**Kick-off: AC servo motor with holding brake and absolute encoder**

We supply axis motors to a large maker of industrial robots, which reopens our price every year. Its heavy arms need a closed 3.7 kW servo motor that carries its own brake and position feedback. We plan 12,000 a year, at a factory cost of no more than 480 euros. Processes and suppliers are open.

**Ratings**
- 23.5 N m at 1,500 rpm, 70 N m for 3 s, and up to 3,000 rpm.
- The customer's amplifier gives three phases at 200 V, 23.6 A continuously and 80 A for 3 s.
- With power off, the brake holds 40 N m at rest. It releases on 24 V DC less 10%.
- Position is absolute, 17 bits a turn. Turns are still counted with the encoder cable unplugged for transport.
- The shaft carries 2,058 N radially at the middle of its usable length, together with 980 N pushing into the motor. Bearings last 15,000 h at 1,500 rpm.

**Fixed interfaces**
- Flange 180 mm square, pilot 114.3 h7 x 3.2 mm, four 13.5 mm holes on a 200 mm circle.
- Shaft 28 mm in diameter, standing out 65 mm with 55 mm usable; key 8 x 7 x 40 mm; M8 thread in its end.
- The robot's cables end in a shell size 24 power plug with seven contacts and a 5/8-24 encoder plug. Both plug in from above.

**Room and mass**
- No more than 300 mm behind the flange face and 165 mm above the axis, transport caps included. Elsewhere the motor stays within the flange's square.
- No more than 29 kg.

**Surroundings and service**
- 0 to 40 °C, no forced air, dust and splashes to IP65. Gear grease stands against the shaft end.
- The encoder and the power connector can each be changed without taking the motor off the arm or parting its main joints.

## Design

## What the arm asks of the shaft

The radial load acts 37.5 mm ahead of the flange face. With bearing centres at 18.5 and 206 mm behind it, the front bearing carries 2,058 x 243.5 / 187.5 = 2,670 N and the rear one 610 N. The front bearing also takes the 980 N.

Peak torque puts 70 / 0.014 = 5,000 N on the output key. Over its 32 mm straight length and the 3 mm that stand in the hub, that is 52 MPa, against a yield of about 340 MPa for C45. At the shaft's 28 mm step the radial load bends with 2,058 x 27.5 / 2,155 = 26 MPa. Trebled for the sharp corner that is 79 MPa, where C45 bears about 250 MPa in reversed bending.

## Brake and encoder within 300 mm

| Choice | Taken | Set aside, and why |
|---|---|---|
| Bearings | Front one reaching into the coil ends, rear one into the brake | All in line: 15 mm longer in front and 11 mm behind, so 294 of the 300 mm is gone before any clearance |
| Stator core | Star of teeth pressed into a yoke | One-piece sheet, closed at the bore: the wound spools cannot enter. Twelve loose teeth: the bore's roundness depends on assembly |
| Frame | Aluminium extrusion | Die casting: 1° draft over 146 mm adds 2.5 mm of wall. Iron: the plain barrel alone gains 2 kg |
| Encoder | Own spindle and bearings | Disc on the motor shaft: see below |

The motor ends 268 mm behind the flange face.

## Copper and iron

The stator has twelve slots and the rotor ten poles, with one coil on each tooth. The stack is 99 mm long with a 96 mm bore. The rotor measures 94.8 mm over its glass tape, which leaves a 0.6 mm gap.

Each coil has 27 turns of 1.7 mm wire. Two neighbours lie in series and two such pairs in parallel, so a coil carries 11.8 A, or 5.2 A/mm². About 7.3 m of wire a coil gives 0.056 ohm a phase and 3 x 23.6² x 0.056 = 94 W of copper loss cold.

Hot magnets set the stack's length. At 23.6 A the flux below gives 1.5 x 5 x 0.103 x 33.4 = 25.8 N m cold. At 100 °C the magnets are 8.8% weaker, which leaves 23.5 N m before friction and iron loss, so 99 mm is too short by what these take.

Flux linkage is estimated at 0.103 Wb a phase. At 3,000 rpm that gives 1,571 x 0.103 x 1.22 = 197 V between lines, just under the supply. More turns would save current but lose top speed.

The cost aim settles the sheet at 0.5 mm, not a thinner and dearer grade, because the field reaches only 250 Hz. The rotor sheet, 88 mm over its ridges, comes out of the star's 96 mm bore, so its steel is nearly free.

## Steel parts in hot aluminium

Aluminium outgrows steel by about 11 µm per metre and kelvin. On the 160 mm stator seat this is 0.0018 mm/K, so the 0.09 mm shrink fit is gone near 70 °C. Two 12 mm lands therefore only centre the yoke. Between them a film of heat-conducting epoxy, cured at 140 °C, is squeezed as the frame cools, and about 0.07 mm of grip remains at 100 °C. A pin in a groove sets the stator's angle.

Bare aluminium bearing seats would open in the same way, so both bearings sit in steel sleeves cast into the end castings.

The front bearing is a 6308, clamped by a threaded ring. With 40.5 kN capacity and 3.3 kN equivalent load it lasts (40.5/3.3)³ million turns, about 20,000 h at 1,500 rpm. The rear 6206 floats against a wave washer.

## A brake round the rear bearing

Six springs of 340 N clamp a lined disc: 2,040 N x 2 faces x 0.0557 m x 0.35 friction = 80 N m. Springs of 220 N would hold 51 N m, but only 28 N m if friction fell to 0.19, and the arm could drop. A 24 V coil pulls the armature back over a 0.2 mm gap. Three spacers, ground in sets, fix that gap and take the armature's torque.

The disc slides on a hexagon 64 mm across flats, so it passes over the 62 mm bearing already on the shaft.

## Keeping growth out of the optics

From front bearing to encoder is 204 mm. Over 80 K, frame and shaft part by 0.18 mm, nearly the whole 0.2 mm optical gap. The code disc therefore runs on a spindle in two 688 bearings, driven through an Oldham coupling. Its tongues are 5.03 mm wide in 5.00 mm slots, so there is no backlash when new. At 5.02 mm they might gain some above about 80 °C, which costs some of the 17 bits; the last 0.01 mm lifts that limit by 0.01 / (5 x 0.000036) = 56 K, PEEK against steel. How so tight a disc slides, and how long wear and creep leave it tight, has to be tested.

A ring magnet counts turns. A socket under the hood takes a transport battery.

## Pieces and processes at 12,000 a year

| Pieces | Material | Process and what it asks |
|---|---|---|
| Flange, rear housing, encoder base and cover, pedestal | A380 | Die cast: draft, cored thick places, stock on machined faces |
| Frame | 6063-T6 | Extruded with fins and bolt holes, then turned and milled |
| Sleeves, clamp ring, brake body | S235 | Turned |
| Star, yoke, rotor sheets | M400-50A | Stamped and bonded in the die |
| Coil formers; battery hood | PBT-GF30 V0 | Moulded |
| Shaft; brake hub | C45 | Turned and milled; shaft hardened and ground, hub broached |
| Armature, end plate | S235 | Blanked and ground |
| Brake disc, balance plates | 304 | Stamped; disc ground, plates bored |
| Wiring cover, hatch plate | DC01 | Stamped and painted |
| Spindle and its spacer; disc hub | 303; 6061-T6 | Turned; spindle tongue milled and ground |
| Brake spacers; insert | 11SMnPb30; brass C360 | Turned; spacers ground in sets |
| Stator coils; brake springs | Copper; spring steel | Wound on the formers; coiled |
| Connection ring, encoder board | FR4 | Printed boards |
| Gaskets; phase film and labels | NBR, silicone; PET | Die cut |

Bearings, magnets, seals, linings, brake coil, connectors, optics and screws are bought.

## Leads and seals

A six-layer board joins the coils and carries a keyed socket. The plug passes down through a grommet in the frame, and three 3.5 mm² leads join it to the power receptacle. The brake leads run forward past the winding in a channel in the resin. The earth lead has its own screw on the frame.

O-rings close the frame joints and the encoder seat. Flat gaskets close the covers and receptacles. The shaft seal is fluororubber, running at 6.3 m/s against the grease.

## Building and servicing it

1. Wind the formers, slide them on the star, press on the yoke, solder the board and cast the winding.
2. Bond the stator into the hot frame and connect the power leads.
3. Clamp the front bearing in the flange, push in the rotor and press on the rear bearing, then guide the frame over the rotor.
4. Add the rear housing with its brake held released, and draw the joints together with four M10 x 200 bolts.
5. Fit the encoder, store its zero and close the cover.

The encoder comes off as a unit by three screws, reached through notches in its board. The power leads lie in loops, so the receptacle can be laid beside its pedestal and unplugged. The 27.3 mm high pedestal leaves 11.6 mm for them between plug and solder cups. The brake leads part at a connector under the wiring cover and are drawn out through their channel.

## Check against the brief

| Target | Verdict |
|---|---|
| 23.5 N m at 23.6 A | Missed hot by the estimate: 23.5 N m with magnets at 100 °C, 25.8 N m cold, both before friction and iron loss. The flux has to be measured and the stack lengthened to suit, which raises the voltage too. Continuous temperature to be tested |
| 70 N m for 3 s | To be tested; estimate 74 N m at 80 A hot. The 40 A plug must prove the overload |
| 3,000 rpm on 200 V | Missed in the cold on the supply alone: an estimated 197 V at 20 °C, and as magnets gain 0.11% per kelvin of cooling, 197 x 1.022 = 201 V at 0 °C before any load. The amplifier must therefore weaken the field near top speed; the customer has still to say whether it can. If not, the magnets must be of a grade that varies less with heat |
| Brake 40 N m | Met at 0.35 friction: 80 N m new, 78 N m at a 0.3 mm gap. At 0.19 it is still 2,040 x 2 x 0.0557 x 0.19 = 43 N m. Missed if friction falls below about 0.18, and the arm could drop; the linings' lowest friction is still to be measured. Hot and at 21.6 V the coil's 540 ampere-turns pull at most about 1,600 N over 0.45 mm and can't free the springs there, so the disc is to be changed at a 0.3 mm gap, where release has to be tested |
| Release at 21.6 V | To be tested; estimated pull 2,900 N hot over the new gap, against 2,040 N from the springs |
| 17 bits, turns kept | To be tested; needs a battery in the socket, which isn't in the model yet. Its type and place must be settled, as the hood leaves only 9 mm above the socket |
| Shaft loads, 15,000 h | Met for bearing fatigue, 20,000 h, and for shaft bending, 79 of about 250 MPa; grease life to be tested |
| Interfaces | Met as drawn: flange 180 mm, pilot 114.3 x 3.2 mm, four 13.5 mm holes on 200 mm; shaft 28 x 65 mm, 55 mm usable, key 8 x 7 x 40 mm, M8; shell 24 with seven contacts and 5/8-24, both from above. The pilot's h7 limits have still to be entered |
| 300 mm behind, 165 mm above | Met: 268 and 149 mm |
| Flange's square elsewhere | Met: 178 of 180 mm |
| 29 kg | Met: 26.4 kg |
| 0 to 40 °C, no forced air; IP65 | To be tested |
| Service | Encoder: met. Power connector: to be tested, as its new brake leads must be threaded back through the channel |
| 480 euros | Not costed, so the pieces have to be priced before release; served by the extruded frame, 0.5 mm sheet and rotor sheets from the star's bore |

Trade-offs, the first still open:
- The winding has no temperature sensor, so the amplifier must estimate its heat. The customer has to be asked whether it does; otherwise a sensor must go into the coil ends.
- No wall parts the brake from the motor's room, so the winding's soldered joints lie under resin.

design.py (build123d, millimetres) builds the pieces and their assembly, and ends with product, the parts list, where each made piece names the folder of its shop programs. Its other words: bodies: what moves as one, the first standing still; joins: how the copies of a body hold; joints: a tree, each at 0 in the pose drawn; after: joints that move first; stops: copies that meet at the end of a range; springs: their two ends; cables: drawn only; order: each copy with the way it comes from, and how far; show: about six seconds of the product at work; stands: false if it is held, hung or bolted down; mounted: what a wall, door or bench holds; part_of: the larger machine; carries: the load of its use; yearly: how many are made in a year; spec: the ratings, loads, sizes and flows of such a product; drives: what moves each axis; tolerances: datums, sizes and fits that matter, by piece. Part 1 of 3:

FILE: design.py
import math
from functools import cache

from build123d import *

# AC servo motor, 3.7 kW, 200 V, 23.5 N m at 1500 rpm, with holding brake and absolute encoder.
# Pieces are drawn as seen from behind: X to the right, Y up, Z along the shaft toward the encoder.
# Sizes that end in _AT are depths behind the flange face.

STOCK = 0.6  # on the machined faces of die castings
DRAFT, CORE_DRAFT, FIN_DRAFT = 1, 1.5, 0.6
LEAD_IN, CAST_R, EDGE_R = 0.5, 0.8, 0.6
EDGE_BREAK = 0.3  # chamfer round the machined faces of flange and rear housing
PLAY, SPIGOT_PLAY = 0.04, 0.1  # of a small and of a large spigot in its register
SQUEEZED = 0.8  # of its thickness is left of a flat gasket
QUARTERS = (0, 90, 180, 270)

# Flange
FLANGE, FLANGE_T, FLANGE_R, LAND = 180, 18, 28, 1
AXIS_HEIGHT = FLANGE / 2
PILOT_D, PILOT_H = 114.3, 3.2  # pilot h7 of the 180 mm servo flange
MOUNT_PCD, MOUNT_D = 200, 13.5  # for M12
JACK_PCD, JACK_ANGLE, JACK_M = 204, 53, 6
SPIGOT_H, SPIGOT_ID, WEB_T, RIB_TOP, RIB_T, RIBS = 7, 151, 5.5, 15, 4, 8
HUB_D, HUB_END = 106, 20.5
RIM_WALL, POCKET_DEPTH, PILOT_POCKET = 4.2, 13.5, (70, 105, 0.8)  # the face is cored out; inside, outside and floor of the pocket in the pilot
POCKET_R = 1.5  # in the corners of the face's pockets
CORNER_CORE_PCD, CORNER_CORE_SPREAD, CORNER_CORE_D = 217, 5, 4.4  # two cored holes in each corner
SEAL_OD, SEAL_W, SEAL_AT, SEAL_STOP_D = 62, 7, -2.5, 57  # lip seal 40 x 62 x 7
FRONT_BEARING, FRONT_BEARING_AT = (40, 90, 23), 7  # 6308
# Both bearings sit in knurled steel sleeves that are cast in, so their fits hold when the aluminium is hot
SLEEVE_D, SLEEVE_AT, SLEEVE_END, SLEEVE_LIP_D, REAR_SLEEVE_D, ANCHOR = 97, 4.5, 37.5, 80, 68, (0.8, 4.15)  # anchor: depth and width of a groove that the casting fills
SLEEVE_STOCK = 0.3  # in their bores, which are finished in the casting
CLAMP_M, CLAMP_PITCH, CLAMP_RELIEF, CLAMP_BORE, CLAMP_HOLES = 92, 1.5, 2.5, 77, (84, 3.5, 3)  # ring that clamps the front bearing; circle, size and depth of its spanner holes
CORD, CORD_SLOT, CORD_DEPTH = 1.5, 2, 1.2  # O-rings of the frame joints

# Frame
FRAME_AT, FRAME_L = FLANGE_T + LAND, 146
FRAME_W, RECESS, BARREL_D = 178, 54.5, 172
FIN_ROWS, FIN_T, EDGE_FIN_T = (0, 6.5, 13.5, 20.5, 28, 36, 44), 2.2, 2.8
DECK_W, DECK_GROOVE, BOLT_RAIL = 59, 4, 35
RIB_PITCH, RIB_R, RIB_DEPTH = 1.5, 0.5, 0.4
BORE_D, RAW_BORE_D = 160, 157.5
TAIL_D, TAIL_L = 167, 4.2  # the frame's rear spigot
BOLT_PCD, BOLT_ANGLE, BOLT_M, BOLT_L, BOLT_HOLE = 184, 30, 10, 200, 11
DOWEL_XY, DOWEL_D, DOWEL_L, DOWEL_DEPTH = (42, 84.5), 4, 10, 7
DECK = FRAME_W / 2
LEAD_SLOT, LEAD_SLOT_AT, GROMMET_T = (37, 11, 3), 147, 0.8
EARTH_X, EARTH_AT, EARTH_M, EARTH_L = -9, 124.5, 4, 8
PLATE_AT, NAME_PLATE, LABEL_T = 67.5, (25, 35), 0.2

# Stator
# The core is split: a star of twelve teeth, bridged at the bore, takes the wound formers from outside and is then pressed into the yoke.
SHEET_T, SHEET_R, SHEETS, STACK_AT = 0.5, 0.3, 198, 42
STACK = SHEET_T * SHEETS
STACK_END = STACK_AT + STACK
SLOTS, STATOR_BORE = 12, 96
# Two lands in the frame centre the yoke with a shrink fit. Between them it is bonded with heat-conducting epoxy, cured with both parts at 140 C.
# The frame cools onto that film with a grip of 0.22, of which 0.07 is left at 100 C: the bond stays pressed, carries the heat, and holds over 5,000 N m.
SHRINK_FIT, SEAT_LAND, BOND_BAND = 0.09, 12, 0.15
GUIDE_AT, GUIDE_W, GUIDE_DEPTH = 135, 4.2, 1.6  # a groove along the yoke runs on a pin in the frame, and clocks the stator as it goes in
TOOTH_W, TOOTH_FOOT, TOOTH_ROOT, TOOTH_END, TOOTH_FIT, BRIDGE_W, BRIDGE_T = 14, 50.2, 70.5, 71.7, 0.06, 4, 0.6
FORMER_PLAY, FORMER_WALL, FORMER_DRAFT, CHEEK_T, CHEEK_WIDTHS, CHEEK_H, CHEEK_R = 0.05, 1, 0.5, 1, (26.2, 34), 14.5, 5
FORMER_R = FORMER_WALL / 2  # where the barrel meets the cheeks; the wire's own radius clears it
WIRE_D, ENAMEL, WIRE_PITCH, LAYER_RISE = 1.7, 0.03, 1.82, 1
LAYERS = (range(0, 10), range(9, 0, -1), range(1, 10))  # places of the wire along the tooth; a turn leads from each to the next: 27 turns
SEPARATOR_T = 0.25
RING_OD, RING_ID, RING_T, RING_AT = 154, 99, 2, STACK_END + CHEEK_H
PLUG, PLUG_X, PLUG_Y, PLUG_H, PLUG_NOSE, PLUG_PITCH = (22, 7.6), 5.5, 77.8, 16.7, 6, 7.3  # of the phase leads; the socket's mouth lies at PLUG_Y
COIL_HOLE, PHASE_HOLE, PHASE_PADS, TAIL_OUT = 2, 2.7, [(PLUG_X + k * PLUG_PITCH, 72.4) for k in (-1, 0, 1)], 1
FRONT_RESIN, REAR_RESIN, RESIN_ROOM, RESIN_COVER = (149, 99, 19.5), (158, STATOR_BORE, 19.5), 145.6, 1.5  # outside, bore, length
CHANNEL_XY, CHANNEL_D = (-12.5, 78.8), 12  # way past the resin for the brake's leads with their plug

# Rotor
SHAFT_END, SHAFT_D, SHAFT_STEP = -65, 28, -10
KEY, KEYWAY_DEPTH, KEYWAY_END = (8, 7, 40), 4, -23.5  # DIN 6885 A, pressed into a closed keyway P9
END_M, END_DEPTH = 8, 19
POLES, CORE_D, CORE_BORE, MAGNET_T, MAGNET_ARC, MAGNET_ROWS, TAPE_T, BOND = 10, 86, 45, 4, 30, 2, 0.4, 0.05
TONGUE_W, TONGUE_H, RIDGE_W, RIDGE_H, VOID_D, VOID_PCD = 6, 2.2, 4, 1, 9, 63
BALANCE_D, BALANCE_T, BALANCE_FIT, COLLAR_D, NECK_D = 93, 3, 0.09, 49, 41
SHAFT_CLIP, HUB_CLIP = (37.5, 1.75, 1.85), (34, 1.75, 1.85)  # DIN 471 40 x 1.75 and 36 x 1.75
BEARING_SHIM = (50, 40.05, 0.3)  # DIN 988, picked to leave no end float behind the circlip
REAR_BEARING, REAR_BEARING_AT = (30, 62, 16), 198  # 6206
WAVE = (61.6, 52.3, 0.7, 2.8)  # wave washer: outside, inside, strip, working height
K5 = 0.01  # a journal over its nominal size
FRONT_K5, REAR_K5 = (0.002, 0.013), (0.002, 0.011)  # limits of the journals, ISO 286 k5
DOG_D, DOG_W, DOG_H, DOG_END, CENTRE_R = 17, 5, 2.8, 218, 1.7  # tongue for the encoder's Oldham coupling, and the centre hole in it
DOG_FIT, DOG_BAND = 0.03, 0.008  # both tongues are ground so much wider than the coupling's slots, give or take the band, so the disc still grips when hot
DOG_FLANK = (DOG_W + DOG_FIT) / 2

# Rear housing; its own sizes are measured from the joint with the frame
REAR_AT = FRAME_AT + FRAME_L
REAR_PLATE_T, DRUM_D, DRUM_L, FACE_D, FACE_Z, REAR_WALL = 5.5, 174, 34, 160, 52, 4
CAST_FIN_T, FIN_TOP, FIN_CLEAR_D, SHORT_FIN = 2.8, 56.5, 100, 85
LUG_OUT, LUG_H = 55, 38.5
EYE_XY, EYE_BOSS, EYE_M, EYE_DEPTH = (35.5, 80), (27.5, 45), 8, 16
CHUCK_PADS, CHUCK_PAD, CHUCK_PAD_TOP = (30, 150, 270), (66, 76.5, 20), 60  # angles; inner and outer radius, arc
SEAT_W, SEAT_Z = 66, 57.5
BOX_W, BOX_Z, WINDOW, WINDOW_R, COVER_HOLES = 42, 23, 26, 4.5, 32
COVER_W, COVER_T, GASKET_T = 41.5, 1.2, 1
BRAKE_PCD, BRAKE_ANGLES, BRAKE_M = 145, (105, 225, 345), 6
ROOM_D, REAR_HUB_D, REAR_HUB_Z, BRAKE_SEAT_Z, REGISTER_L, THROAT_BORE = 165, 74, 32, 44, 4.5, 30

# Brake
BODY_D, BODY_BORE, BODY_L, BODY_FLANGE_D, BODY_FLANGE_T, BRAKE_THREAD = 150, 76, 27, 156, 14, 10.5
POLE_AT = REAR_AT + BRAKE_SEAT_Z - BODY_L
GROOVE_ID, GROOVE_OD, GROOVE_DEPTH, POTTING = 96, 124, 20, 1
OUTLET_W, OUTLET_DEPTH, OUTLET_Z = 8, 9, 6.5  # open slot in the outer pole, and where the coil's leads lie in it
BRAKE_DOWEL_ANGLE, BRAKE_DOWEL_HOLE = 285, (4.2, 4)
SPRING_PCD, SPRING_ANGLES, SPRING_POCKET, SPRING_DEPTH = 137, range(15, 360, 60), 9.5, 18
SPRING_D, SPRING_WIRE, SPRING_COILS, SPRING_FREE = 9, 2, 6, 22.5  # 79 N/mm, 340 N with the brake on
SPACER_ANGLES, SPACER_D, SPACER_M, SPACER_THREAD = (45, 165, 285), 9, 5, 12
AIR_GAP, ARMATURE_T, PLATE_BORE, END_PLATE_D, END_PLATE_T, END_PLATE_FLAT = 0.2, 7.8, 74, 154, 5.8, 71
DISC_D, DISC_T, LINING_ID, LINING_T = 124, 2.8, 98, 1.5
# The disc is ground over both linings once they are bonded. The spacers are ground in sets to armature and disc as measured, for a gap of 0.17 to 0.23.
LINED_T = DISC_T + 2 * (BOND + LINING_T)
SPACER_L = AIR_GAP + ARMATURE_T + LINED_T
HEX_AF, HEX_D, HEX_L, HEX_AT, HEX_BORE, HEX_PLAY, HEX_COLLAR = 64, 69.5, 22, 162, 36, 0.2, (63, 6.5)  # the disc's hexagon passes over the rear bearing
HEX_KEY, HEX_KEY_DEPTH, HEX_KEYWAY = (10, 8, 18), 5, 3.3  # DIN 6885 A

# Encoder: a unit with a spindle and bearings of its own, which the shaft turns through an Oldham coupling
BASE_AT, BASE_L = REAR_AT + SEAT_Z, 12
CASE_W, CASE_TOP, CASE_NECK, CASE_R, CASE_SCREWS, NOTCH_R = 65, 45, 52, 3.5, 57, 6
THIN_GASKET_T = 0.5
CASE_AT, CASE_L, CASE_FLANGE_T, CASE_BROW = BASE_AT + BASE_L + SQUEEZED * GASKET_T, 32.1, 3.1, 4
CASE_WALL, CASE_ROOF, CASE_BOSS_D, BASE_FLOOR, BASE_PILOT_L = 2.7, 6, 6.6, 3.5, 3
ROOF_RIB_D, ROOF_RIB_Y, ROOF_THREAD = 6, CASE_TOP - CASE_ROOF + 0.2, 6.2  # ribs under the roof keep the screw holes blind
BASE_PCD, BASE_ANGLES, BOARD_NOTCH = 49, (70, 180, 290), (52, 9)  # the screws pass the disc, and notches in the board
FACE_RING_D, FACE_CORD, FACE_SLOT, FACE_DEPTH = 57, 1.8, 2.5, 1.4
HATCH, HATCH_T, HATCH_HOLES, HATCH_SLOT, HATCH_Z = (39, 11.5), 1, 29, (16, 5), 6.25
SLIDER, SLIDER_PLAY, RECESS_D, RECESS_Z = (18, 6.6, 2.7), 0.1, 20, 2  # the coupling's disc: across, thick, depth of its slots
SPINDLE_BEARING, SPINDLE_BEARING_Z, SPINDLE_LIP_D, SPINDLE_BOSS_D = (8, 16, 5), 3, 14, 24  # 688
SPINDLE_HEAD, SPINDLE_COLLAR, SPINDLE_SPACER, SPINDLE_L, SPINDLE_THREAD = 1.5, 10, 1.5, 17, 7.5
SPINDLE_WAVE = (15.7, 12.6, 0.15, SPINDLE_SPACER)
DISC_HUB_Z = SPINDLE_BEARING_Z + 2 * SPINDLE_BEARING[2] + SPINDLE_SPACER
DISC_SEAT_D, DISC_SEAT_Z, DISC_SPIGOT, DISC_HUB_L = 22, 2.5, 12, 6.2
SLIT_DISC_D, SLIT_DISC_BORE, SLIT_DISC_T, COUNT_MAGNET = 42, 12.3, 1, (20, 2.5)  # the bore leaves room to centre the tracks
ARRAY, GRATING_T, OPTICAL_GAP = (7, 9, 3.6), 0.6, 0.2
BOARD_Z = DISC_HUB_Z + DISC_SEAT_Z + SLIT_DISC_T + OPTICAL_GAP + GRATING_T + ARRAY[2]
BOARD_D, BOARD_T, BOARD_HOLE, BOARD_SHIM = 57, 1.6, 3.5, (6, 3.05, 0.3)  # shims DIN 988, picked to set the optical gap
PILLAR_PCD, PILLAR_D, PILLAR_H = 51, 6, BOARD_Z - BOARD_SHIM[2]
TRACK_R, EMITTER_D, EMITTER_L, EMITTER_RIM, EMITTER_PITCH, EMITTER_LEGS = 18, 4.7, 5.5, (5.4, 0.4), 2.54, 1.5  # TO-46
EMITTER_Z, EMITTER_SEAT, CRADLE_H, CRADLE_W, CRADLE_SLOT = 9.5, 5.6, 11, 9.6, 4.4
SIGNAL_HEADER, BATTERY_HEADER, EMITTER_PADS = (-6, 13), (10, 10.5), [(26, s * EMITTER_PITCH / 2) for s in (-1, 1)]
PORT_X, PORT_AT, PORT_FLANGE, PORT_HOLES, PORT_BORE, SOCKET_BORE = 13.75, 249.5, 25.4, 18.3, 13, 6  # MIL-DTL-5015 shell 10SL
HOOD, HOOD_H, HOOD_T, HOOD_TAPER = (11.5, 17.5, 4.5), 18, 1.2, 7
INSERT_D, INSERT_HEAD, INSERT_SHANK, INSERT_FIT, INSERT_L, INSERT_M = 12, 0.5, 8, 0.08, 5, 4
LABEL, LABEL_Y = (36, 26), 26

# Power connection
PEDESTAL_AT, PEDESTAL_W, PEDESTAL_H, PEDESTAL_WALL = 138.5, 45.5, 27.3, 3
POWER_FLANGE, POWER_HOLES, POWER_GASKET = 44.5, 34.9, 46  # MIL-DTL-5015 shell 24
POWER_SHELL = (38.1, 2.8, 16, 34.9, 7, 3.7)  # thread, flange, height, rear body and its length, screw holes
SIGNAL_SHELL = (15.9, 1.8, 6, 12.6, 4, 3.2)
CUP_L, POWER_PIN_R, SIGNAL_PIN_R = 4, 9.9, 3.5
POWER_CAP, SIGNAL_CAP = (37.2, 40.4, 26, 8, 3.2), (15.5, 18.2, 9.5, 3.2, 2.6)  # bore, outside, height, shoulder radius, tip

M3, M3_CLEAR, M3_DEPTH, WASHERS_T = 3, 3.4, 6.5, {3: 1.2, 4: 1.8}
PITCH = {3: 0.5, 4: 0.7, 5: 0.8, 6: 1, 8: 1.25, 10: 1.5}
POINT = math.tan(math.radians(20))  # a 140 degree drill's point, by its radius
BOTTOM = (Align.CENTER, Align.CENTER, Align.MIN)
TOP = (Align.CENTER, Align.CENTER, Align.MAX)


def polar(radius, angle):
    return radius * math.cos(math.radians(angle)), radius * math.sin(math.radians(angle))


def circle_of(pcd, angles, start=0):
    return [polar(pcd / 2, start + a) for a in angles]


def square_of(pitch, x=0, y=0):
    return [(x + i * pitch / 2, y + j * pitch / 2) for i, j in ((1, 1), (-1, 1), (-1, -1), (1, -1))]


def slope(length, angle):
    return length * math.tan(math.radians(angle))


def on_top(height, depth=0, x=0):
    """A level plane at that height over the axis; its Y points to the front."""
    return Plane((x, height, depth), x_dir=(1, 0, 0), z_dir=(0, 1, 0))


def facing_front(depth=0):
    return Plane((0, 0, depth), x_dir=(1, 0, 0), z_dir=(0, 0, -1))


def section(points):
    """Half a section through the Z axis, from (radius, z) corners."""
    with BuildSketch(Plane.XZ) as half:
        with BuildLine():
            Polyline(*points, close=True)
        make_face()
    return half.sketch


def band(r0, r1, z0, z1):
    return section([(r0, z0), (r1, z0), (r1, z1), (r0, z1)])


def patch(x0, x1, y0, y1, z=0):
    with BuildSketch(Plane.XY.offset(z)) as sketch:
        with Locations(((x0 + x1) / 2, (y0 + y1) / 2)):
            Rectangle(abs(x1 - x0), abs(y1 - y0))
    return sketch.sketch


def sector(r0, r1, arc, angle=0, z=0):
    with BuildSketch(Plane.XY.offset(z)) as sketch:
        Polygon((0, 0), polar(2 * r1, angle - arc / 2), polar(2 * r1, angle + arc / 2), align=None)
        Circle(r1, mode=Mode.INTERSECT)
        Circle(r0, mode=Mode.SUBTRACT)
    return sketch.sketch


def drafted(outline, height, draft, blend=0):
    with BuildPart() as part:
        extrude(outline, amount=height, taper=draft)
        if blend:
            fillet(part.edges().sort_by(Axis.Z)[len(outline.edges()):], blend)
    return part.part


def level_edges(part, z):
    return [e for e in part.edges() if abs(e.bounding_box().min.Z - z) < 0.01 and abs(e.bounding_box().max.Z - z) < 0.01]


def level_face(part, z):
    return next(face for face in part.faces().filter_by(Plane.XY) if abs(face.center().Z - z) < 0.01)


def tap_drill(m):
    return round(m - PITCH[m] + 0.01, 1)


def drilled_depth(m, thread):
    return thread + 1.6 * PITCH[m]


def tapped(m, thread, through=False):
    """A tapped hole down from z = 0 with its countersink, and if blind with the tap drill's run-out."""
    r, core, sink, deep = m / 2, tap_drill(m) / 2, 0.3 * PITCH[m] + 0.1, drilled_depth(m, thread)
    end = [(0, -thread)] if through else [(core, -thread), (core, -deep), (0, -deep - core * POINT)]
    with BuildPart() as hole:
        revolve(section([(0, 0), (r + sink, 0), (r, -sink), (r, -thread), *end]), Axis.Z)
    return hole.part


def dowel_hole():
    r, core, deep = DOWEL_D / 2, DOWEL_D / 2 - 0.1, DOWEL_DEPTH + 1
    with BuildPart() as hole:
        revolve(section([(0, 0), (r + 0.3, 0), (r, -0.3), (r, -DOWEL_DEPTH), (core, -DOWEL_DEPTH), (core, -deep), (0, -deep - core * POINT)]), Axis.Z)
    return hole.part


def ring(outside, inside, thickness):
    with BuildPart() as part:
        with BuildSketch():
            Circle(outside / 2)
            Circle(inside / 2, mode=Mode.SUBTRACT)
        extrude(amount=thickness)
    return part.part


MOUNT_HOLES = circle_of(MOUNT_PCD, QUARTERS, 45)
JACK_HOLES = circle_of(JACK_PCD, QUARTERS, JACK_ANGLE)
BOLT_HOLES = circle_of(BOLT_PCD, QUARTERS, BOLT_ANGLE)
CORNER_CORES = [place for side in (1, -1) for place in circle_of(CORNER_CORE_PCD, QUARTERS, 45 + side * CORNER_CORE_SPREAD)]
BRAKE_HOLES = circle_of(BRAKE_PCD, BRAKE_ANGLES)
BASE_HOLES = circle_of(BASE_PCD, BASE_ANGLES)
SPRING_HOLES = circle_of(SPRING_PCD, SPRING_ANGLES)
SPACER_HOLES = circle_of(SPRING_PCD, SPACER_ANGLES)
PILLARS = circle_of(PILLAR_PCD, QUARTERS, 45)
EYE_HOLES = [EYE_XY, (-EYE_XY[0], -EYE_XY[1])]
BRAKE_DOWEL = polar(BRAKE_PCD / 2, BRAKE_DOWEL_ANGLE)

# ---------------------------------------------------------------- flange

SPIGOT_END, CLAMP_AT = FRAME_AT + SPIGOT_H, FRONT_BEARING_AT + FRONT_BEARING[2]
SPIGOT_CORD_AT = FRAME_AT + 2.5
FLANGE_FRONT = [(PILOT_D / 2 - LEAD_IN, -PILOT_H), (PILOT_D / 2, LEAD_IN - PILOT_H), (PILOT_D / 2, 0)]
FLANGE_SEAL_BORE = [(SEAL_OD / 2 + 0.3, -PILOT_H), (SEAL_OD / 2, 0.7 - PILOT_H), (SEAL_OD / 2, SEAL_AT + SEAL_W), (SEAL_STOP_D / 2, SEAL_AT + SEAL_W)]
FLANGE_SPIGOT = [(BORE_D / 2 - LEAD_IN, SPIGOT_END), ((BORE_D - SPIGOT_PLAY) / 2, SPIGOT_END - 1), ((BORE_D - SPIGOT_PLAY) / 2, FRAME_AT)]
FLANGE_WEB = [(SLEEVE_LIP_D / 2, FRONT_BEARING_AT), (SLEEVE_LIP_D / 2 - 0.5, FRONT_BEARING_AT - 0.5), (SEAL_STOP_D / 2, FRONT_BEARING_AT - 0.5), (SEAL_STOP_D / 2, SEAL_AT + SEAL_W - 1)]
ANCHOR_AT, RELIEF_AT = (SLEEVE_AT + HUB_END - ANCHOR[1]) / 2, CLAMP_AT - 1
CLAMP_THREAD_AT = RELIEF_AT + CLAMP_RELIEF
SLEEVE_SEAT = [(FRONT_BEARING[1] / 2, RELIEF_AT), (FRONT_BEARING[1] / 2, FRONT_BEARING_AT), (SLEEVE_LIP_D / 2, FRONT_BEARING_AT), (SLEEVE_LIP_D / 2, SLEEVE_AT)]
CLAMP_OUTSIDE = [(FRONT_BEARING[1] / 2 - 0.5, CLAMP_AT), (FRONT_BEARING[1] / 2 - 0.5, CLAMP_THREAD_AT), (CLAMP_M / 2 - 1, CLAMP_THREAD_AT), (CLAMP_M / 2, CLAMP_THREAD_AT + 1), (CLAMP_M / 2, SLEEVE_END)]
SPANNER_HOLES = circle_of(CLAMP_HOLES[0], QUARTERS)


def sleeve_blank(outside, inside, anchor_at):
    """A sleeve as it stands in the die, from the corners of its bore."""
    with BuildPart() as blank:
        revolve(section([*inside, (outside / 2, inside[-1][1]), (outside / 2, inside[0][1])]), Axis.Z)
        revolve(band(outside / 2 - ANCHOR[0], outside, anchor_at, anchor_at + ANCHOR[1]), Axis.Z, mode=Mode.SUBTRACT)
    return blank.part


def front_sleeve_blank():
    return sleeve_blank(SLEEVE_D, [(FRONT_BEARING[1] / 2, SLEEVE_END), *SLEEVE_SEAT[1:]], ANCHOR_AT)


def make_front_sleeve():
    thread = CLAMP_M / 2
    with BuildPart() as sleeve:
        add(front_sleeve_blank())
        revolve(section([(0, CLAMP_THREAD_AT), (thread, CLAMP_THREAD_AT), (thread, SLEEVE_END - 0.3), (thread + 0.3, SLEEVE_END), (0, SLEEVE_END)]), Axis.Z, mode=Mode.SUBTRACT)
        revolve(band(0, thread + 0.2, RELIEF_AT, CLAMP_THREAD_AT), Axis.Z, mode=Mode.SUBTRACT)
    return sleeve.part


def make_clamp_ring():
    with BuildPart() as clamp:
        revolve(section([*CLAMP_OUTSIDE, (CLAMP_BORE / 2, SLEEVE_END), (CLAMP_BORE / 2, CLAMP_AT)]), Axis.Z)
        with Locations(*[(x, y, SLEEVE_END) for x, y in SPANNER_HOLES]):
            Cylinder(CLAMP_HOLES[1] / 2, CLAMP_HOLES[2], align=TOP, mode=Mode.SUBTRACT)
    return clamp.part


def frame_envelope(recess, barrel, z):
    with BuildSketch(Plane.XY.offset(z)) as outline:
        Rectangle(FRAME_W, 2 * recess)
        Rectangle(2 * recess, FRAME_W)
        Circle(barrel / 2)
    return outline.sketch


def flange_pockets():
    depth, side = POCKET_DEPTH + STOCK, FLANGE - 2 * RIM_WALL
    lean = slope(depth, 2 * DRAFT)
    bosses = [(MOUNT_HOLES, MOUNT_D + 9), (JACK_HOLES, JACK_M + 7), (BOLT_HOLES, BOLT_M + 6), ([DOWEL_XY], DOWEL_D + 3.5), ([(0, 0)], SPIGOT_ID + 2 * RIM_WALL)]
    with BuildPart() as pockets:
        with BuildSketch(Plane.XY.offset(-STOCK)):
            Rectangle(side, side)
            Rectangle(MOUNT_PCD + 4, MOUNT_PCD + 4, rotation=45, mode=Mode.INTERSECT)
        extrude(amount=depth, taper=2 * DRAFT)
        for holes, d in bosses:
            with Locations(*[(x, y, -STOCK) for x, y in holes]):
                Cone(d / 2, d / 2 + lean, depth, align=BOTTOM, mode=Mode.SUBTRACT)
        with Locations((0, 0, -STOCK)), PolarLocations(BOLT_PCD / 2 - BOLT_M, len(QUARTERS), BOLT_ANGLE):  # webs from the bolt bosses to the spigot
            Cone(RIB_T, RIB_T + lean, depth, align=BOTTOM, mode=Mode.SUBTRACT)
        with Locations(*[(x, y, -STOCK) for x, y in CORNER_CORES]):  # pins in the corners
            Cone(CORNER_CORE_D / 2, CORNER_CORE_D / 2 - lean, depth - 1, align=BOTTOM)
        fillet([e for e in pockets.edges() if e.bounding_box().size.Z > depth - 0.1], POCKET_R)
        fillet(level_edges(pockets, POCKET_DEPTH), CAST_R)
    return pockets.part


@cache
def flange_casting():
    pilot, spigot, hub, seat = PILOT_D / 2 + STOCK, BORE_D / 2 + STOCK, HUB_D / 2, FRONT_BEARING[1] / 2
    with BuildPart() as casting:
        with BuildSketch(Plane.XY.offset(-STOCK)):
            RectangleRounded(FLANGE, FLANGE, FLANGE_R)
        extrude(amount=FLANGE_T + STOCK, taper=DRAFT)
        fillet(level_edges(casting, FLANGE_T), EDGE_R)
        extrude(frame_envelope(RECESS, BARREL_D, FLANGE_T), amount=LAND + STOCK, taper=DRAFT)
        revolve(section([(0, -PILOT_H - STOCK), (pilot - 0.1, -PILOT_H - STOCK), (pilot + 0.1, 0), (spigot + 0.1, FRAME_AT), (spigot - 0.1, SPIGOT_END), (0, SPIGOT_END)]), Axis.Z)
        # room for the coil ends, with ribs from hub to rim
        revolve(section([(0, WEB_T), (SPIGOT_ID / 2 - 0.6, WEB_T), (SPIGOT_ID / 2, SPIGOT_END), (0, SPIGOT_END)]), Axis.Z, mode=Mode.SUBTRACT)
        revolve(section([(0, 0), (hub + 0.8, 0), (hub, HUB_END), (0, HUB_END)]), Axis.Z)
        fillet(level_edges(casting, WEB_T), 2.5)
        with PolarLocations(0, RIBS):
            add(drafted(patch(hub - 2, SPIGOT_ID / 2 + 2, -RIB_T / 2, RIB_T / 2, WEB_T - 1), RIB_TOP - WEB_T + 1, 2 * CORE_DRAFT))
        # pockets in the face keep the walls even
        add(flange_pockets(), mode=Mode.SUBTRACT)
        inner, outer, floor = PILOT_POCKET[0] / 2, PILOT_POCKET[1] / 2, PILOT_POCKET[2]
        revolve(section([(inner, -PILOT_H - STOCK), (outer, -PILOT_H - STOCK), (outer - 0.4, floor - 1), (outer - 1.4, floor), (inner + 1.4, floor), (inner + 0.4, floor - 1)]), Axis.Z, mode=Mode.SUBTRACT)
        # cored bores and holes
        seal, stop = SEAL_OD / 2 - STOCK, SEAL_STOP_D / 2 - STOCK
        revolve(section([(0, HUB_END), (seat, HUB_END), (seat, FRONT_BEARING_AT), (stop + 0.1, FRONT_BEARING_AT), (stop, SEAL_AT + SEAL_W - STOCK),
                         (seal - 0.2, SEAL_AT + SEAL_W - STOCK), (seal + 0.2, -PILOT_H - STOCK), (0, -PILOT_H - STOCK)]), Axis.Z, mode=Mode.SUBTRACT)
        for holes, d, top in ((MOUNT_HOLES, MOUNT_D, FLANGE_T), (BOLT_HOLES, tap_drill(BOLT_M), FRAME_AT + STOCK), (JACK_HOLES, tap_drill(JACK_M), FLANGE_T)):
            with Locations(*[(x, y, -STOCK) for x, y in holes]):
                Cone(d / 2 - 0.8, d / 2 - 0.3, top + STOCK, align=BOTTOM, mode=Mode.SUBTRACT)
    return casting.part


def make_flange():
    with BuildPart() as flange:
        add(flange_casting())
        add(front_sleeve_blank(), mode=Mode.SUBTRACT)
        revolve(section([(0, -PILOT_H), *FLANGE_FRONT, (FLANGE, 0), (FLANGE, -2 * PILOT_H), (0, -2 * PILOT_H)]), Axis.Z, mode=Mode.SUBTRACT)
        revolve(section([*FLANGE_SPIGOT, (FLANGE, FRAME_AT), (FLANGE, SPIGOT_END)]), Axis.Z, mode=Mode.SUBTRACT)
        revolve(band(BORE_D / 2 - CORD_DEPTH, BORE_D, SPIGOT_CORD_AT, SPIGOT_CORD_AT + CORD_SLOT), Axis.Z, mode=Mode.SUBTRACT)
        revolve(section([(0, -PILOT_H), *FLANGE_SEAL_BORE, *FLANGE_WEB[-2::-1], (0, FRONT_BEARING_AT)]), Axis.Z, mode=Mode.SUBTRACT)
        with Locations(*[(x, y, FLANGE_T) for x, y in MOUNT_HOLES]):
            CounterSinkHole(MOUNT_D / 2, MOUNT_D / 2 + EDGE_BREAK, counter_sink_angle=90)
        with Locations(*[(x, y, FLANGE_T) for x, y in JACK_HOLES]):
            add(tapped(JACK_M, FLANGE_T, through=True), mode=Mode.SUBTRACT)
        with Locations(*[(x, y, FRAME_AT) for x, y in BOLT_HOLES]):
            add(tapped(BOLT_M, FRAME_AT, through=True), mode=Mode.SUBTRACT)
        with Locations((*DOWEL_XY, FRAME_AT)):
            add(dowel_hole(), mode=Mode.SUBTRACT)
        # broken edges: the mounting face with its pockets and holes, the land, and the pocket in the pilot
        chamfer([e for e in level_edges(flange, 0) if e.center().length > PILOT_D / 2 + LEAD_IN], EDGE_BREAK)
        chamfer(level_face(flange, FRAME_AT).outer_wire().edges(), EDGE_BREAK)
        inner, outer, deep = PILOT_POCKET[0] / 2, PILOT_POCKET[1] / 2, 2 * EDGE_BREAK - PILOT_H
        revolve(section([(inner - EDGE_BREAK, -PILOT_H), (outer + EDGE_BREAK, -PILOT_H), (outer - EDGE_BREAK, deep), (inner + EDGE_BREAK, deep)]), Axis.Z, mode=Mode.SUBTRACT)
    return flange.part


# ---------------------------------------------------------------- frame; z = 0 at its front end

TAIL_END, TAIL_CORD_Z = FRAME_L + TAIL_L, FRAME_L + 1.1
FRAME_TAIL = [(TAIL_D / 2 - 0.3, TAIL_END), ((TAIL_D - SPIGOT_PLAY) / 2, TAIL_END - 0.6), ((TAIL_D - SPIGOT_PLAY) / 2, FRAME_L)]
FRAME_BAND = [(BORE_D / 2 + r, z - FRAME_AT) for r, z in ((0, STACK_END - SEAT_LAND), (BOND_BAND, STACK_END - SEAT_LAND - 2), (BOND_BAND, STACK_AT + SEAT_LAND + 2), (0, STACK_AT + SEAT_LAND))]
FRAME_SEAT = [(BORE_D / 2 + LEAD_IN, TAIL_END), (BORE_D / 2, TAIL_END - 1), (BORE_D / 2, STACK_AT - FRAME_AT), (RAW_BORE_D / 2 - 0.5, STACK_AT - FRAME_AT)]
FRAME_REGISTER = [(BORE_D / 2 + LEAD_IN, 0), (BORE_D / 2, 1.2), (BORE_D / 2, SPIGOT_H + 1), (RAW_BORE_D / 2 - 0.5, SPIGOT_H + 1)]
PEDESTAL_HOLES = square_of(POWER_HOLES, 0, PEDESTAL_AT - FRAME_AT)
PEDESTAL_THREAD, EARTH_THREAD, DECK_T = 8.7, 6.5, DECK - BORE_D / 2


@cache
def frame_profile():
    """The extruded section. It repeats after half a turn."""
    corner = math.sqrt((BARREL_D / 2) ** 2 - RECESS**2)  # where a recess meets the barrel
    lift = RIB_R - RIB_DEPTH
    ribs = lambda a, b: [a + RIB_PITCH * k for k in range(int((b - a) / RIB_PITCH) + 1)]
    step = math.degrees(2 * RIB_PITCH / BARREL_D)
    flutes = [(s * x, DECK + lift) for s in (1, -1) for x in ribs(DECK_W / 2 + DECK_GROOVE + RIB_PITCH, RECESS - 4)]
    flutes += [(DECK + lift, y) for y in ribs(BOLT_RAIL + 2.5, RECESS - 2)]
    for s in (1, -1):
        flutes += [(s * (RECESS + lift), y) for y in ribs(corner + 2, DECK - RIB_PITCH)]
        flutes += [(x, s * (RECESS + lift)) for x in ribs(corner + 2, DECK - 2)]
        flutes += [polar(BARREL_D / 2 + lift, s * 45 + step * k) for k in range(-4, 5)]
    with BuildSketch() as profile:
        Circle(BARREL_D / 2)
        with GridLocations(0, FRAME_W - 30, 1, 2):
            RectangleRounded(DECK_W, 30, 0.8)
        with GridLocations(RECESS + DECK_W / 2 + DECK_GROOVE, FRAME_W - 30, 2, 2):
            RectangleRounded(RECESS - DECK_W / 2 - DECK_GROOVE, 30, 0.8)
        for s in (1, -1):
            with Locations((s * (DECK - 15), s * (RECESS + BOLT_RAIL) / 2)):
                RectangleRounded(30, RECESS - BOLT_RAIL, 0.8)
            with Locations(*[(s * (DECK - 15), s * y) for y in {*FIN_ROWS, *(-y for y in FIN_ROWS)} if y < BOLT_RAIL]):
                SlotOverall(30, FIN_T)
            with Locations((s * (DECK - 15), -s * (RECESS - EDGE_FIN_T / 2))):
                RectangleRounded(30, EDGE_FIN_T, 0.8)
        with Locations(*flutes, *[(-x, -y) for x, y in flutes]):
            Circle(RIB_R, mode=Mode.SUBTRACT)
        Circle(RAW_BORE_D / 2, mode=Mode.SUBTRACT)
        with Locations(*BOLT_HOLES):
            Circle(BOLT_HOLE / 2, mode=Mode.SUBTRACT)
    return profile.sketch


def make_frame():
    with BuildPart() as frame:
        extrude(frame_profile(), amount=TAIL_END)
        revolve(section([*FRAME_TAIL, (FRAME_W, FRAME_L), (FRAME_W, TAIL_END)]), Axis.Z, mode=Mode.SUBTRACT)
        revolve(band(TAIL_D / 2 - CORD_DEPTH, FRAME_W, TAIL_CORD_Z, TAIL_CORD_Z + CORD_SLOT), Axis.Z, mode=Mode.SUBTRACT)
        revolve(section([(0, 0), *FRAME_REGISTER, *FRAME_SEAT[::-1], (0, TAIL_END)]), Axis.Z, mode=Mode.SUBTRACT)
        revolve(section([(0, FRAME_BAND[0][1]), *FRAME_BAND, (0, FRAME_BAND[-1][1])]), Axis.Z, mode=Mode.SUBTRACT)  # room for the stator's adhesive
        with BuildSketch(on_top(DECK, LEAD_SLOT_AT - FRAME_AT)):  # way for the leads
            RectangleRounded(*LEAD_SLOT)
        extrude(amount=-15, mode=Mode.SUBTRACT)
        with Locations(*[on_top(DECK, z, x) for x, z in PEDESTAL_HOLES]):
            add(tapped(M3, PEDESTAL_THREAD), mode=Mode.SUBTRACT)
        with Locations(on_top(DECK, EARTH_AT - FRAME_AT, EARTH_X)):
            add(tapped(EARTH_M, EARTH_THREAD), mode=Mode.SUBTRACT)
        with Locations(on_top(DECK, GUIDE_AT - FRAME_AT)):  # for the stator's guide pin
            CounterSinkHole(DOWEL_D / 2, DOWEL_D / 2 + 0.3, DECK_T + 1, counter_sink_angle=90)
        with Locations(Pos(*DOWEL_XY, FRAME_L), Pos(*DOWEL_XY) * Rot(180, 0, 0)):
            add(dowel_hole(), mode=Mode.SUBTRACT)
    return frame.part


def make_grommet():  # lines the way for the leads; z = 0 at its middle
    with BuildPart() as grommet:
        with BuildSketch(on_top(DECK)):
            RectangleRounded(LEAD_SLOT[0] - BOND, LEAD_SLOT[1] - BOND, LEAD_SLOT[2])
            RectangleRounded(LEAD_SLOT[0] - 2 * GROMMET_T, LEAD_SLOT[1] - 2 * GROMMET_T, LEAD_SLOT[2] - GROMMET_T, mode=Mode.SUBTRACT)
        extrude(amount=-15)
        Cylinder(BORE_D / 2 - 0.3, 2 * LEAD_SLOT[1], mode=Mode.SUBTRACT)
    return grommet.part


# ---------------------------------------------------------------- rear housing; z = 0 at the joint with the frame

REAR_FLOOR = REAR_BEARING_AT - REAR_AT + REAR_BEARING[2] + WAVE[3]  # where the wave washer bears
REAR_REGISTER = [(TAIL_D / 2 + 0.4, 0), (TAIL_D / 2, 0.8), (TAIL_D / 2, REGISTER_L), (ROOM_D / 2 - 1, REGISTER_L)]
REAR_BRAKE_SEAT = [(BODY_FLANGE_D / 2 + LEAD_IN, BRAKE_SEAT_Z - 7), (BODY_FLANGE_D / 2, BRAKE_SEAT_Z - 6), (BODY_FLANGE_D / 2, BRAKE_SEAT_Z), (BRAKE_PCD / 2 - 9, BRAKE_SEAT_Z)]
REAR_SEAT_R, REAR_SLEEVE_END, REAR_ANCHOR_Z = REAR_BEARING[1] / 2 + 0.01, REAR_FLOOR - WAVE[3] + 1, REAR_HUB_Z + 7
REAR_BORE = [(REAR_BEARING[1] / 2 + LEAD_IN, REAR_HUB_Z), (REAR_SEAT_R, REAR_HUB_Z + 1), (REAR_SEAT_R, REAR_FLOOR), (THROAT_BORE / 2, REAR_FLOOR), (THROAT_BORE / 2, SEAT_Z + 1)]
REAR_SLEEVE_BORE = [(REAR_SEAT_R, REAR_HUB_Z), (REAR_SEAT_R, REAR_SLEEVE_END - LEAD_IN), (REAR_SEAT_R + LEAD_IN, REAR_SLEEVE_END)]
COVER_SCREWS = square_of(COVER_HOLES, 0, BOX_Z)
BOX_END = BOX_Z + COVER_W / 2
CORE_PIN_D, LUG_CORES, EYE_CORES = 7, circle_of(179, QUARTERS, 22), circle_of(178, (0, 180), 66.5)


def rear_sleeve_blank():
    return sleeve_blank(REAR_SLEEVE_D, REAR_SLEEVE_BORE, REAR_ANCHOR_Z)


def make_rear_sleeve():
    with BuildPart() as sleeve:
        add(rear_sleeve_blank())
        revolve(section([(0, REAR_HUB_Z), *REAR_BORE[:2], (0, REAR_BORE[1][1])]), Axis.Z, mode=Mode.SUBTRACT)
    return sleeve.part


def rear_fins():
    """Each fin as (side, row, from, to, top): side 0 is the right, 90 the top; rows count anticlockwise."""
    start = lambda row: math.sqrt((FIN_CLEAR_D / 2) ** 2 - row**2)
    full = lambda side, rows, end=DECK: [(side, r, start(r), end, FIN_TOP) for r in rows]
    low = lambda side, rows: [(side, r, start(r), DECK, FACE_Z) for r in rows]
    to_pad = lambda side, rows: [(side, r, start(r), math.sqrt((CHUCK_PAD[0] + 4) ** 2 - r**2), FIN_TOP) for r in rows]
    o, a, b, c, d, e, f = FIN_ROWS
    right = full(0, (c, b, a, o, -a, -d, -e, -f)) + low(0, (d, -b, -c)) + to_pad(0, (d,))
    top = full(90, (a, o, -a, -b, -c)) + [(90, d, f - CAST_FIN_T / 2, DECK, FIN_TOP)]
    left = full(180, (d, c, b, a, o, -a, -b, -c)) + low(180, (-d, -e, -f)) + to_pad(180, (-d, -e)) + [(180, -f, d, 62, FIN_TOP)]
    bottom = full(270, (d, c, b, -b, -c)) + full(270, (a, o, -a), SHORT_FIN)
    return right + top + left + bottom


@cache
def rear_casting():
    drum, room, inner = DRUM_D / 2, ROOM_D / 2, FACE_Z - REAR_WALL
    lug_in = FIN_ROWS[4] - CAST_FIN_T / 2
    blocks = [(side, patch(a, b, row - CAST_FIN_T / 2, row + CAST_FIN_T / 2, -STOCK), top, EDGE_R) for side, row, a, b, top in rear_fins()]
    blocks += [(side, patch(60, DECK, lug_in, LUG_OUT, -STOCK), LUG_H, CAST_R) for side in QUARTERS]
    blocks += [(side, patch(*EYE_BOSS, 60, DECK, -STOCK), FACE_Z, CAST_R) for side in (0, 180)]
    blocks += [(side, patch(-DECK, DECK, -LUG_OUT, LUG_OUT, -STOCK), REAR_PLATE_T, 0) for side in (0, 90)]
    blocks += [(0, patch(-BOX_W / 2, BOX_W / 2, 60, DECK + STOCK + 0.2, -STOCK), BOX_END, 0), (0, patch(-BOX_W / 2 - 0.5, FIN_ROWS[3], 60, DECK, -STOCK), FACE_Z, CAST_R)]
    with BuildPart() as casting:
        revolve(section([(0, -STOCK), (drum, -STOCK), (drum - slope(DRUM_L, DRAFT), DRUM_L), (FACE_D / 2, FACE_Z), (0, FACE_Z)]), Axis.Z)
        with BuildSketch(Plane.XY.offset(FACE_Z)) as pads:  # the lathe's jaws grip these
            add([sector(*CHUCK_PAD, angle) for angle in CHUCK_PADS])
            fillet(pads.vertices(), 2)
        extrude(amount=CHUCK_PAD_TOP - FACE_Z, taper=2 * DRAFT)
        fillet(level_edges(casting, CHUCK_PAD_TOP), CAST_R)
        with BuildSketch(Plane.XY.offset(FACE_Z)):  # seat of the encoder
            RectangleRounded(SEAT_W, SEAT_W, CASE_R)
        extrude(amount=SEAT_Z + STOCK - FACE_Z, taper=2 * DRAFT)
        with Locations(*[(x, y, LUG_H - 1) for x, y in BOLT_HOLES]):  # room beside the drum for the main bolts' heads and washers
            Cone(BOLT_WASHER[0] / 2 + 0.4, BOLT_WASHER[0] / 2 + 0.8, FACE_Z - LUG_H, align=BOTTOM, mode=Mode.SUBTRACT)
        # fins, bolt lugs, bosses, joint plate and wiring box
        add([drafted(outline.rotate(Axis.Z, side), top + STOCK, FIN_DRAFT, blend) for side, outline, top, blend in blocks])
        # room for the brake round the bearing hub
        hub, seat, throat = REAR_HUB_D / 2, REAR_SEAT_R - STOCK, THROAT_BORE / 2 - STOCK
        revolve(section([(0, -STOCK), (room + 0.3, -STOCK), (room - 0.6, DRUM_L), (room - 5, inner - 1.5), (room - 6.5, inner), (hub + 2, inner), (hub + 0.5, inner - 1.5),
                         (hub, REAR_HUB_Z), (seat, REAR_HUB_Z), (seat, REAR_FLOOR - STOCK), (throat + 0.2, REAR_FLOOR - STOCK), (throat, SEAT_Z + STOCK), (0, SEAT_Z + STOCK)]),
                Axis.Z, mode=Mode.SUBTRACT)
        with BuildSketch(Plane.XY.offset(DRUM_L - 1)):  # the room is fuller under the wiring box and the eye bolt bosses
            add([sector(room - 10, room - 0.7, arc, angle) for arc, angle in ((25, 90), (8, 63.5), (8, 243.5))])
        extrude(amount=inner - DRUM_L + 1, taper=2 * CORE_DRAFT, mode=Mode.SUBTRACT)
        with Locations(*[(x, y, BRAKE_SEAT_Z - STOCK) for x, y in BRAKE_HOLES]):  # bosses that carry the brake
            Cone(6.5, 7, REAR_WALL + 2, align=BOTTOM)
        with Locations((*BRAKE_DOWEL, BRAKE_SEAT_Z - STOCK)):  # boss for its dowel
            Cone(4, 4.5, REAR_WALL + 2, align=BOTTOM)
        with Locations(facing_front(inner - 1)), PolarLocations(0, len(QUARTERS), 45):  # ribs that centre it
            add(drafted(patch(BODY_FLANGE_D / 2 - STOCK - 0.2, room - 1.4, -2.5, 2.5), inner - 1 - REAR_BRAKE_SEAT[0][1], DRAFT))
        with Locations(*[(x, y, -STOCK) for x, y in BOLT_HOLES]):
            Cone(BOLT_HOLE / 2 - 1.2, BOLT_HOLE / 2 - 0.25, LUG_H + STOCK, align=BOTTOM, mode=Mode.SUBTRACT)
        # cores in the thick places
        for places, depth in ((LUG_CORES, LUG_H - REAR_WALL - 1), (EYE_CORES, FACE_Z - EYE_DEPTH - 2 * REAR_WALL)):
            with Locations(*[(x, y, -STOCK) for x, y in places]):
                Cone(CORE_PIN_D / 2, CORE_PIN_D / 2 - slope(depth, CORE_DRAFT), depth + STOCK, align=BOTTOM, mode=Mode.SUBTRACT)
        with Locations(*[(x, y, FACE_Z) for x, y in EYE_HOLES]):
            Cone(tap_drill(EYE_M) / 2 - 0.9, tap_drill(EYE_M) / 2 - 0.3, EYE_DEPTH + 2, align=TOP, mode=Mode.SUBTRACT)
        with BuildSketch(Plane.XY.offset(inner - 1)) as hollows:
            add([sector(CHUCK_PAD[0] + 2.5, CHUCK_PAD[1] - 3, CHUCK_PAD[2] - 5, angle) for angle in CHUCK_PADS])
            fillet(hollows.vertices(), 1.5)
        extrude(amount=CHUCK_PAD_TOP - FACE_Z + 1, taper=2 * CORE_DRAFT, mode=Mode.SUBTRACT)
        with Locations(*[(x, y, SEAT_Z + STOCK) for x, y in square_of(SEAT_W - 15)]):
            Cone(3.5, 4, SEAT_Z - FACE_Z - 1, align=TOP, mode=Mode.SUBTRACT)
    return casting.part

def make_rear_housing():
    with BuildPart() as housing:
        add(rear_casting())
        add(rear_sleeve_blank(), mode=Mode.SUBTRACT)
        revolve(section([(0, -1), (FRAME_W, -1), (FRAME_W, 0), *REAR_REGISTER, (0, REGISTER_L)]), Axis.Z, mode=Mode.SUBTRACT)
        revolve(section([*REAR_BRAKE_SEAT, (REAR_BRAKE_SEAT[-1][0], REAR_BRAKE_SEAT[0][1])]), Axis.Z, mode=Mode.SUBTRACT)
        revolve(section([(0, REAR_HUB_Z), *REAR_BORE, (0, SEAT_Z + 1)]), Axis.Z, mode=Mode.SUBTRACT)
        extrude(patch(-SEAT_W / 2, SEAT_W / 2, -SEAT_W / 2, SEAT_W / 2, SEAT_Z), amount=1, mode=Mode.SUBTRACT)
        with Locations((0, 0, SEAT_Z)):
            Cone(THROAT_BORE / 2, THROAT_BORE / 2 + LEAD_IN, LEAD_IN, align=TOP, mode=Mode.SUBTRACT)
        with Locations(*[(x, y, LUG_H) for x, y in BOLT_HOLES]):
            Cylinder(BOLT_HOLE / 2, LUG_H, align=TOP, mode=Mode.SUBTRACT)
        with Locations(*[(x, y, FACE_Z) for x, y in BRAKE_HOLES]):
            Cylinder(1.1 * BRAKE_M / 2, FACE_Z - BRAKE_SEAT_Z, align=TOP, mode=Mode.SUBTRACT)
        with Locations(*[(x, y, FACE_Z) for x, y in EYE_HOLES]):
            add(tapped(EYE_M, EYE_DEPTH), mode=Mode.SUBTRACT)
        with Locations(*[(x, y, SEAT_Z) for x, y in BASE_HOLES]):
            add(tapped(M3, SEAT_Z - REAR_FLOOR, through=True), mode=Mode.SUBTRACT)
        with Locations(Pos(*DOWEL_XY) * Rot(180, 0, 0)):
            add(dowel_hole(), mode=Mode.SUBTRACT)
        with Locations(Pos(*BRAKE_DOWEL, BRAKE_SEAT_Z) * Rot(180, 0, 0)):
            CounterSinkHole(BRAKE_DOWEL_HOLE[0] / 2, BRAKE_DOWEL_HOLE[0] / 2 + LEAD_IN, BRAKE_DOWEL_HOLE[1], counter_sink_angle=90)
        extrude(patch(-BOX_W, BOX_W, DECK, DECK + 2), amount=FACE_Z, mode=Mode.SUBTRACT)  # seat of the wiring cover
        with BuildSketch(on_top(DECK, BOX_Z)):  # wiring pocket
            RectangleRounded(WINDOW, WINDOW, WINDOW_R)
        extrude(amount=-11, mode=Mode.SUBTRACT)
        with Locations(*[on_top(DECK, z, x) for x, z in COVER_SCREWS]):
            add(tapped(M3, M3_DEPTH - 0.8), mode=Mode.SUBTRACT)
        # broken edges: the joint face and the encoder's seat
        for z in (0, SEAT_Z):
            chamfer(level_face(housing, z).outer_wire().edges(), EDGE_BREAK)
    return housing.part


# ---------------------------------------------------------------- stator


FORMER_H = TOOTH_ROOT - TOOTH_FOOT - 2 * FORMER_PLAY
WINDOW_W = TOOTH_W + 2 * FORMER_PLAY
FORMER_W = WINDOW_W + 2 * (slope(FORMER_H / 2, FORMER_DRAFT) + FORMER_WALL)
SEPARATOR_FROM, SEPARATOR_TO = TOOTH_FOOT - FORMER_PLAY, RESIN_ROOM / 2
SEPARATOR_AT = STACK_AT - FRONT_RESIN[2] + RESIN_COVER
SOCKET_Y = TOOTH_ROOT + 0.1


def turn(points, angle):
    return [tuple(Vector(p).rotate(Axis.Z, angle))[:2] for p in points]


def round_teeth(corners):
    """A closed outline from the corners that belong to the top tooth, which run anticlockwise."""
    return [p for k in range(SLOTS) for p in turn(corners, 360 * k / SLOTS)]


def slot_floor():
    """Corners from the left foot of the top tooth, over the bridge, to the right foot of the next."""
    half = 180 / SLOTS
    foot = turn([(-TOOTH_W / 2, TOOTH_FOOT)], -half)[0]
    right = [foot, (BRIDGE_W / 2, foot[1] + slope(foot[0] - BRIDGE_W / 2, half)), (BRIDGE_W / 2, STATOR_BORE / 2 + BRIDGE_T)]
    return turn(right + [(-x, y) for x, y in right[::-1]], half)


def tooth_end(end):
    return [(TOOTH_W / 2, end), (-TOOTH_W / 2, end)]


def slot_roof(root):
    """Corners along the yoke, from the top tooth to the next."""
    return [(-TOOTH_W / 2, root), (-slope(root, 180 / SLOTS), root), *turn([(TOOTH_W / 2, root)], 360 / SLOTS)]


def rounded_outline(corners):
    with BuildSketch() as outline:
        Polygon(*corners, align=None)
        fillet(outline.vertices(), SHEET_R)
    return outline.sketch


def make_stator_lamination():
    with BuildPart() as lamination:
        with BuildSketch():
            add(rounded_outline(round_teeth(tooth_end(TOOTH_END + TOOTH_FIT / 2) + slot_floor())))
            Circle(STATOR_BORE / 2, mode=Mode.SUBTRACT)
        extrude(amount=SHEET_T)
    return lamination.part


def make_yoke_lamination():
    with BuildPart() as lamination:
        with BuildSketch():
            Circle((BORE_D + SHRINK_FIT) / 2)
            add(rounded_outline(round_teeth(tooth_end(TOOTH_END) + slot_roof(TOOTH_ROOT))), mode=Mode.SUBTRACT)
            with Locations((0, BORE_D / 2)):
                RectangleRounded(GUIDE_W, 2 * GUIDE_DEPTH, SHEET_R, mode=Mode.SUBTRACT)
        extrude(amount=SHEET_T)
    return lamination.part


def oblong(width, z):
    """Lies round a tooth, with half-round ends."""
    with BuildSketch(Plane.XY.offset(z)) as outline:
        SlotCenterToCenter(STACK + 2 * FORMER_PLAY, width, rotation=90)
    return outline.sketch


def former_window():
    with BuildPart() as window:
        for way in (1, -1):
            extrude(oblong(WINDOW_W, FORMER_H / 2), amount=way * FORMER_H / 2, taper=-FORMER_DRAFT)
    return window.part


def cheek(width):
    with BuildPart() as plate:
        with BuildSketch():
            RectangleRounded(width, STACK + 2 * CHEEK_H, CHEEK_R)
        extrude(amount=CHEEK_T)
        with BuildSketch(Plane.XZ):
            Polygon((-width, 0), (width, 0), (width, CHEEK_T - slope(width, FORMER_DRAFT)), (0, CHEEK_T), (-width, CHEEK_T - slope(width, FORMER_DRAFT)), align=None)
        extrude(amount=STACK, both=True, mode=Mode.INTERSECT)
    return plate.part


def former_spool():
    with BuildPart() as spool:
        extrude(oblong(FORMER_W, 0), amount=FORMER_H)
        add(cheek(CHEEK_WIDTHS[0]))
        with Locations(facing_front(FORMER_H)):
            add(cheek(CHEEK_WIDTHS[1]))
        barrel = [face for face in spool.faces() if face.bounding_box().size.Z > FORMER_H / 2]
        fillet([e for face in barrel for e in face.edges() if e.bounding_box().size.Z < CHEEK_T], FORMER_R)
    return spool.part


def make_coil_former():
    """A closed spool that parts the wire from tooth, shoe and yoke; Z runs outward along the tooth."""
    with BuildPart() as former:
        add(former_spool())
        add(former_window(), mode=Mode.SUBTRACT)
        # the window's mouths are rounded by one wall more, and lead the tooth in
        fillet([e for z in (0, FORMER_H) for e in level_face(former, z).inner_wires()[0].edges()], FORMER_R + FORMER_WALL)
        with Locations((0, 0, FORMER_H / 2)), GridLocations(0, STACK + 2 * FORMER_PLAY + FORMER_WALL, 1, 2):  # bars that lie against the ends of the tooth
            Box(WINDOW_W + FORMER_WALL, FORMER_WALL, 3)
    return former.part


def make_phase_separator():
    with BuildPart() as film:
        extrude(patch(SEPARATOR_FROM, SEPARATOR_TO - 0.3, SEPARATOR_AT, RING_AT), amount=SEPARATOR_T)
    return film.part


def coil_runs():
    """The straight runs of one coil, in the order of winding. The turns cross over at the front; both ends stand out at the rear."""
    first, foot = (FORMER_W + WIRE_PITCH) / 2, TOOTH_FOOT + FORMER_PLAY + CHEEK_T + WIRE_PITCH / 2
    spots = [(first + k * WIRE_PITCH, foot + i * WIRE_PITCH, k) for k, layer in enumerate(LAYERS) for i in layer]
    rear, runs = STACK + FORMER_PLAY, []
    for (u, v, k), (next_u, next_v, next_k) in zip(spots, spots[1:]):
        front = -FORMER_PLAY - LAYER_RISE * (k + next_k)
        runs += [[Vector(u, v, rear), Vector(u, v, front)], [Vector(-next_u, next_v, front), Vector(-next_u, next_v, rear)]]
    tail = Vector(0, 0, CHEEK_H + RING_T + TAIL_OUT - FORMER_PLAY)
    runs[0][0], runs[-1][1] = runs[0][0] + tail, runs[-1][1] + tail
    return runs


def make_stator_coil():
    runs = coil_runs()
    with BuildPart() as coil:
        with BuildLine() as wire:
            for a, b in runs:
                Line(a, b)
            for (a, b), (c, _) in zip(runs, runs[1:]):
                crown = (b + c) / 2 + (b - a).normalized() * (c - b).length / 2
                TangentArc(b, crown, tangent=b - a)
                TangentArc(crown, c, tangent=c - b)
        with BuildSketch(Plane(runs[0][0], z_dir=(0, 0, -1))):
            Circle(WIRE_D / 2 + ENAMEL)
        sweep(path=wire.wire())
    return coil.part


def coil_ends():
    """Start and finish of each coil."""
    runs = coil_runs()
    return [[tuple(p.rotate(Axis.Z, 360 * k / SLOTS))[:2] for p in (runs[0][0], runs[-1][1])] for k in range(SLOTS)]


def ring_outline(z=0):
    with BuildSketch(Plane.XY.offset(z)) as outline:
        Circle(RING_OD / 2)
        Circle(RING_ID / 2, mode=Mode.SUBTRACT)
        with Locations(CHANNEL_XY):
            Circle(CHANNEL_D / 2 + 1, mode=Mode.SUBTRACT)
    return outline.sketch


def solder_holes(z, depth):
    with BuildPart() as holes:
        for places, d in (([p for ends in coil_ends() for p in ends], COIL_HOLE), (PHASE_PADS, PHASE_HOLE)):
            with Locations(*[(x, y, z) for x, y in places]):
                Cylinder(d / 2, depth, align=BOTTOM)
    return holes.part


def make_connection_ring():
    with BuildPart() as board:
        extrude(ring_outline(), amount=RING_T)
        add(solder_holes(0, RING_T), mode=Mode.SUBTRACT)
    return board.part


def plug_outline(inset, height):
    """Two corners are cut off, so that the plug enters one way only."""
    with BuildSketch(on_top(height, LEAD_SLOT_AT, PLUG_X)) as outline:
        Rectangle(PLUG[0] - 2 * inset, PLUG[1] - 2 * inset)
        chamfer(outline.vertices().group_by(Axis.Y)[-1], 1.5)
    return outline.sketch


def make_power_socket():
    back = LEAD_SLOT_AT + PLUG[1] / 2
    with BuildPart() as socket:
        extrude(plug_outline(0, SOCKET_Y), amount=PLUG_Y - SOCKET_Y)
        extrude(plug_outline(1, PLUG_Y), amount=-PLUG_NOSE, mode=Mode.SUBTRACT)
        with Locations(*[(x, y, back) for x, y in PHASE_PADS]):
            Cylinder(PHASE_HOLE / 2 - 0.1, RING_AT + RING_T + TAIL_OUT - back, align=BOTTOM)
    return socket.part


def make_power_plug():
    with BuildPart() as plug:
        extrude(plug_outline(0, PLUG_Y), amount=PLUG_H)
        extrude(plug_outline(1.02, PLUG_Y), amount=0.3 - PLUG_NOSE)
    return plug.part
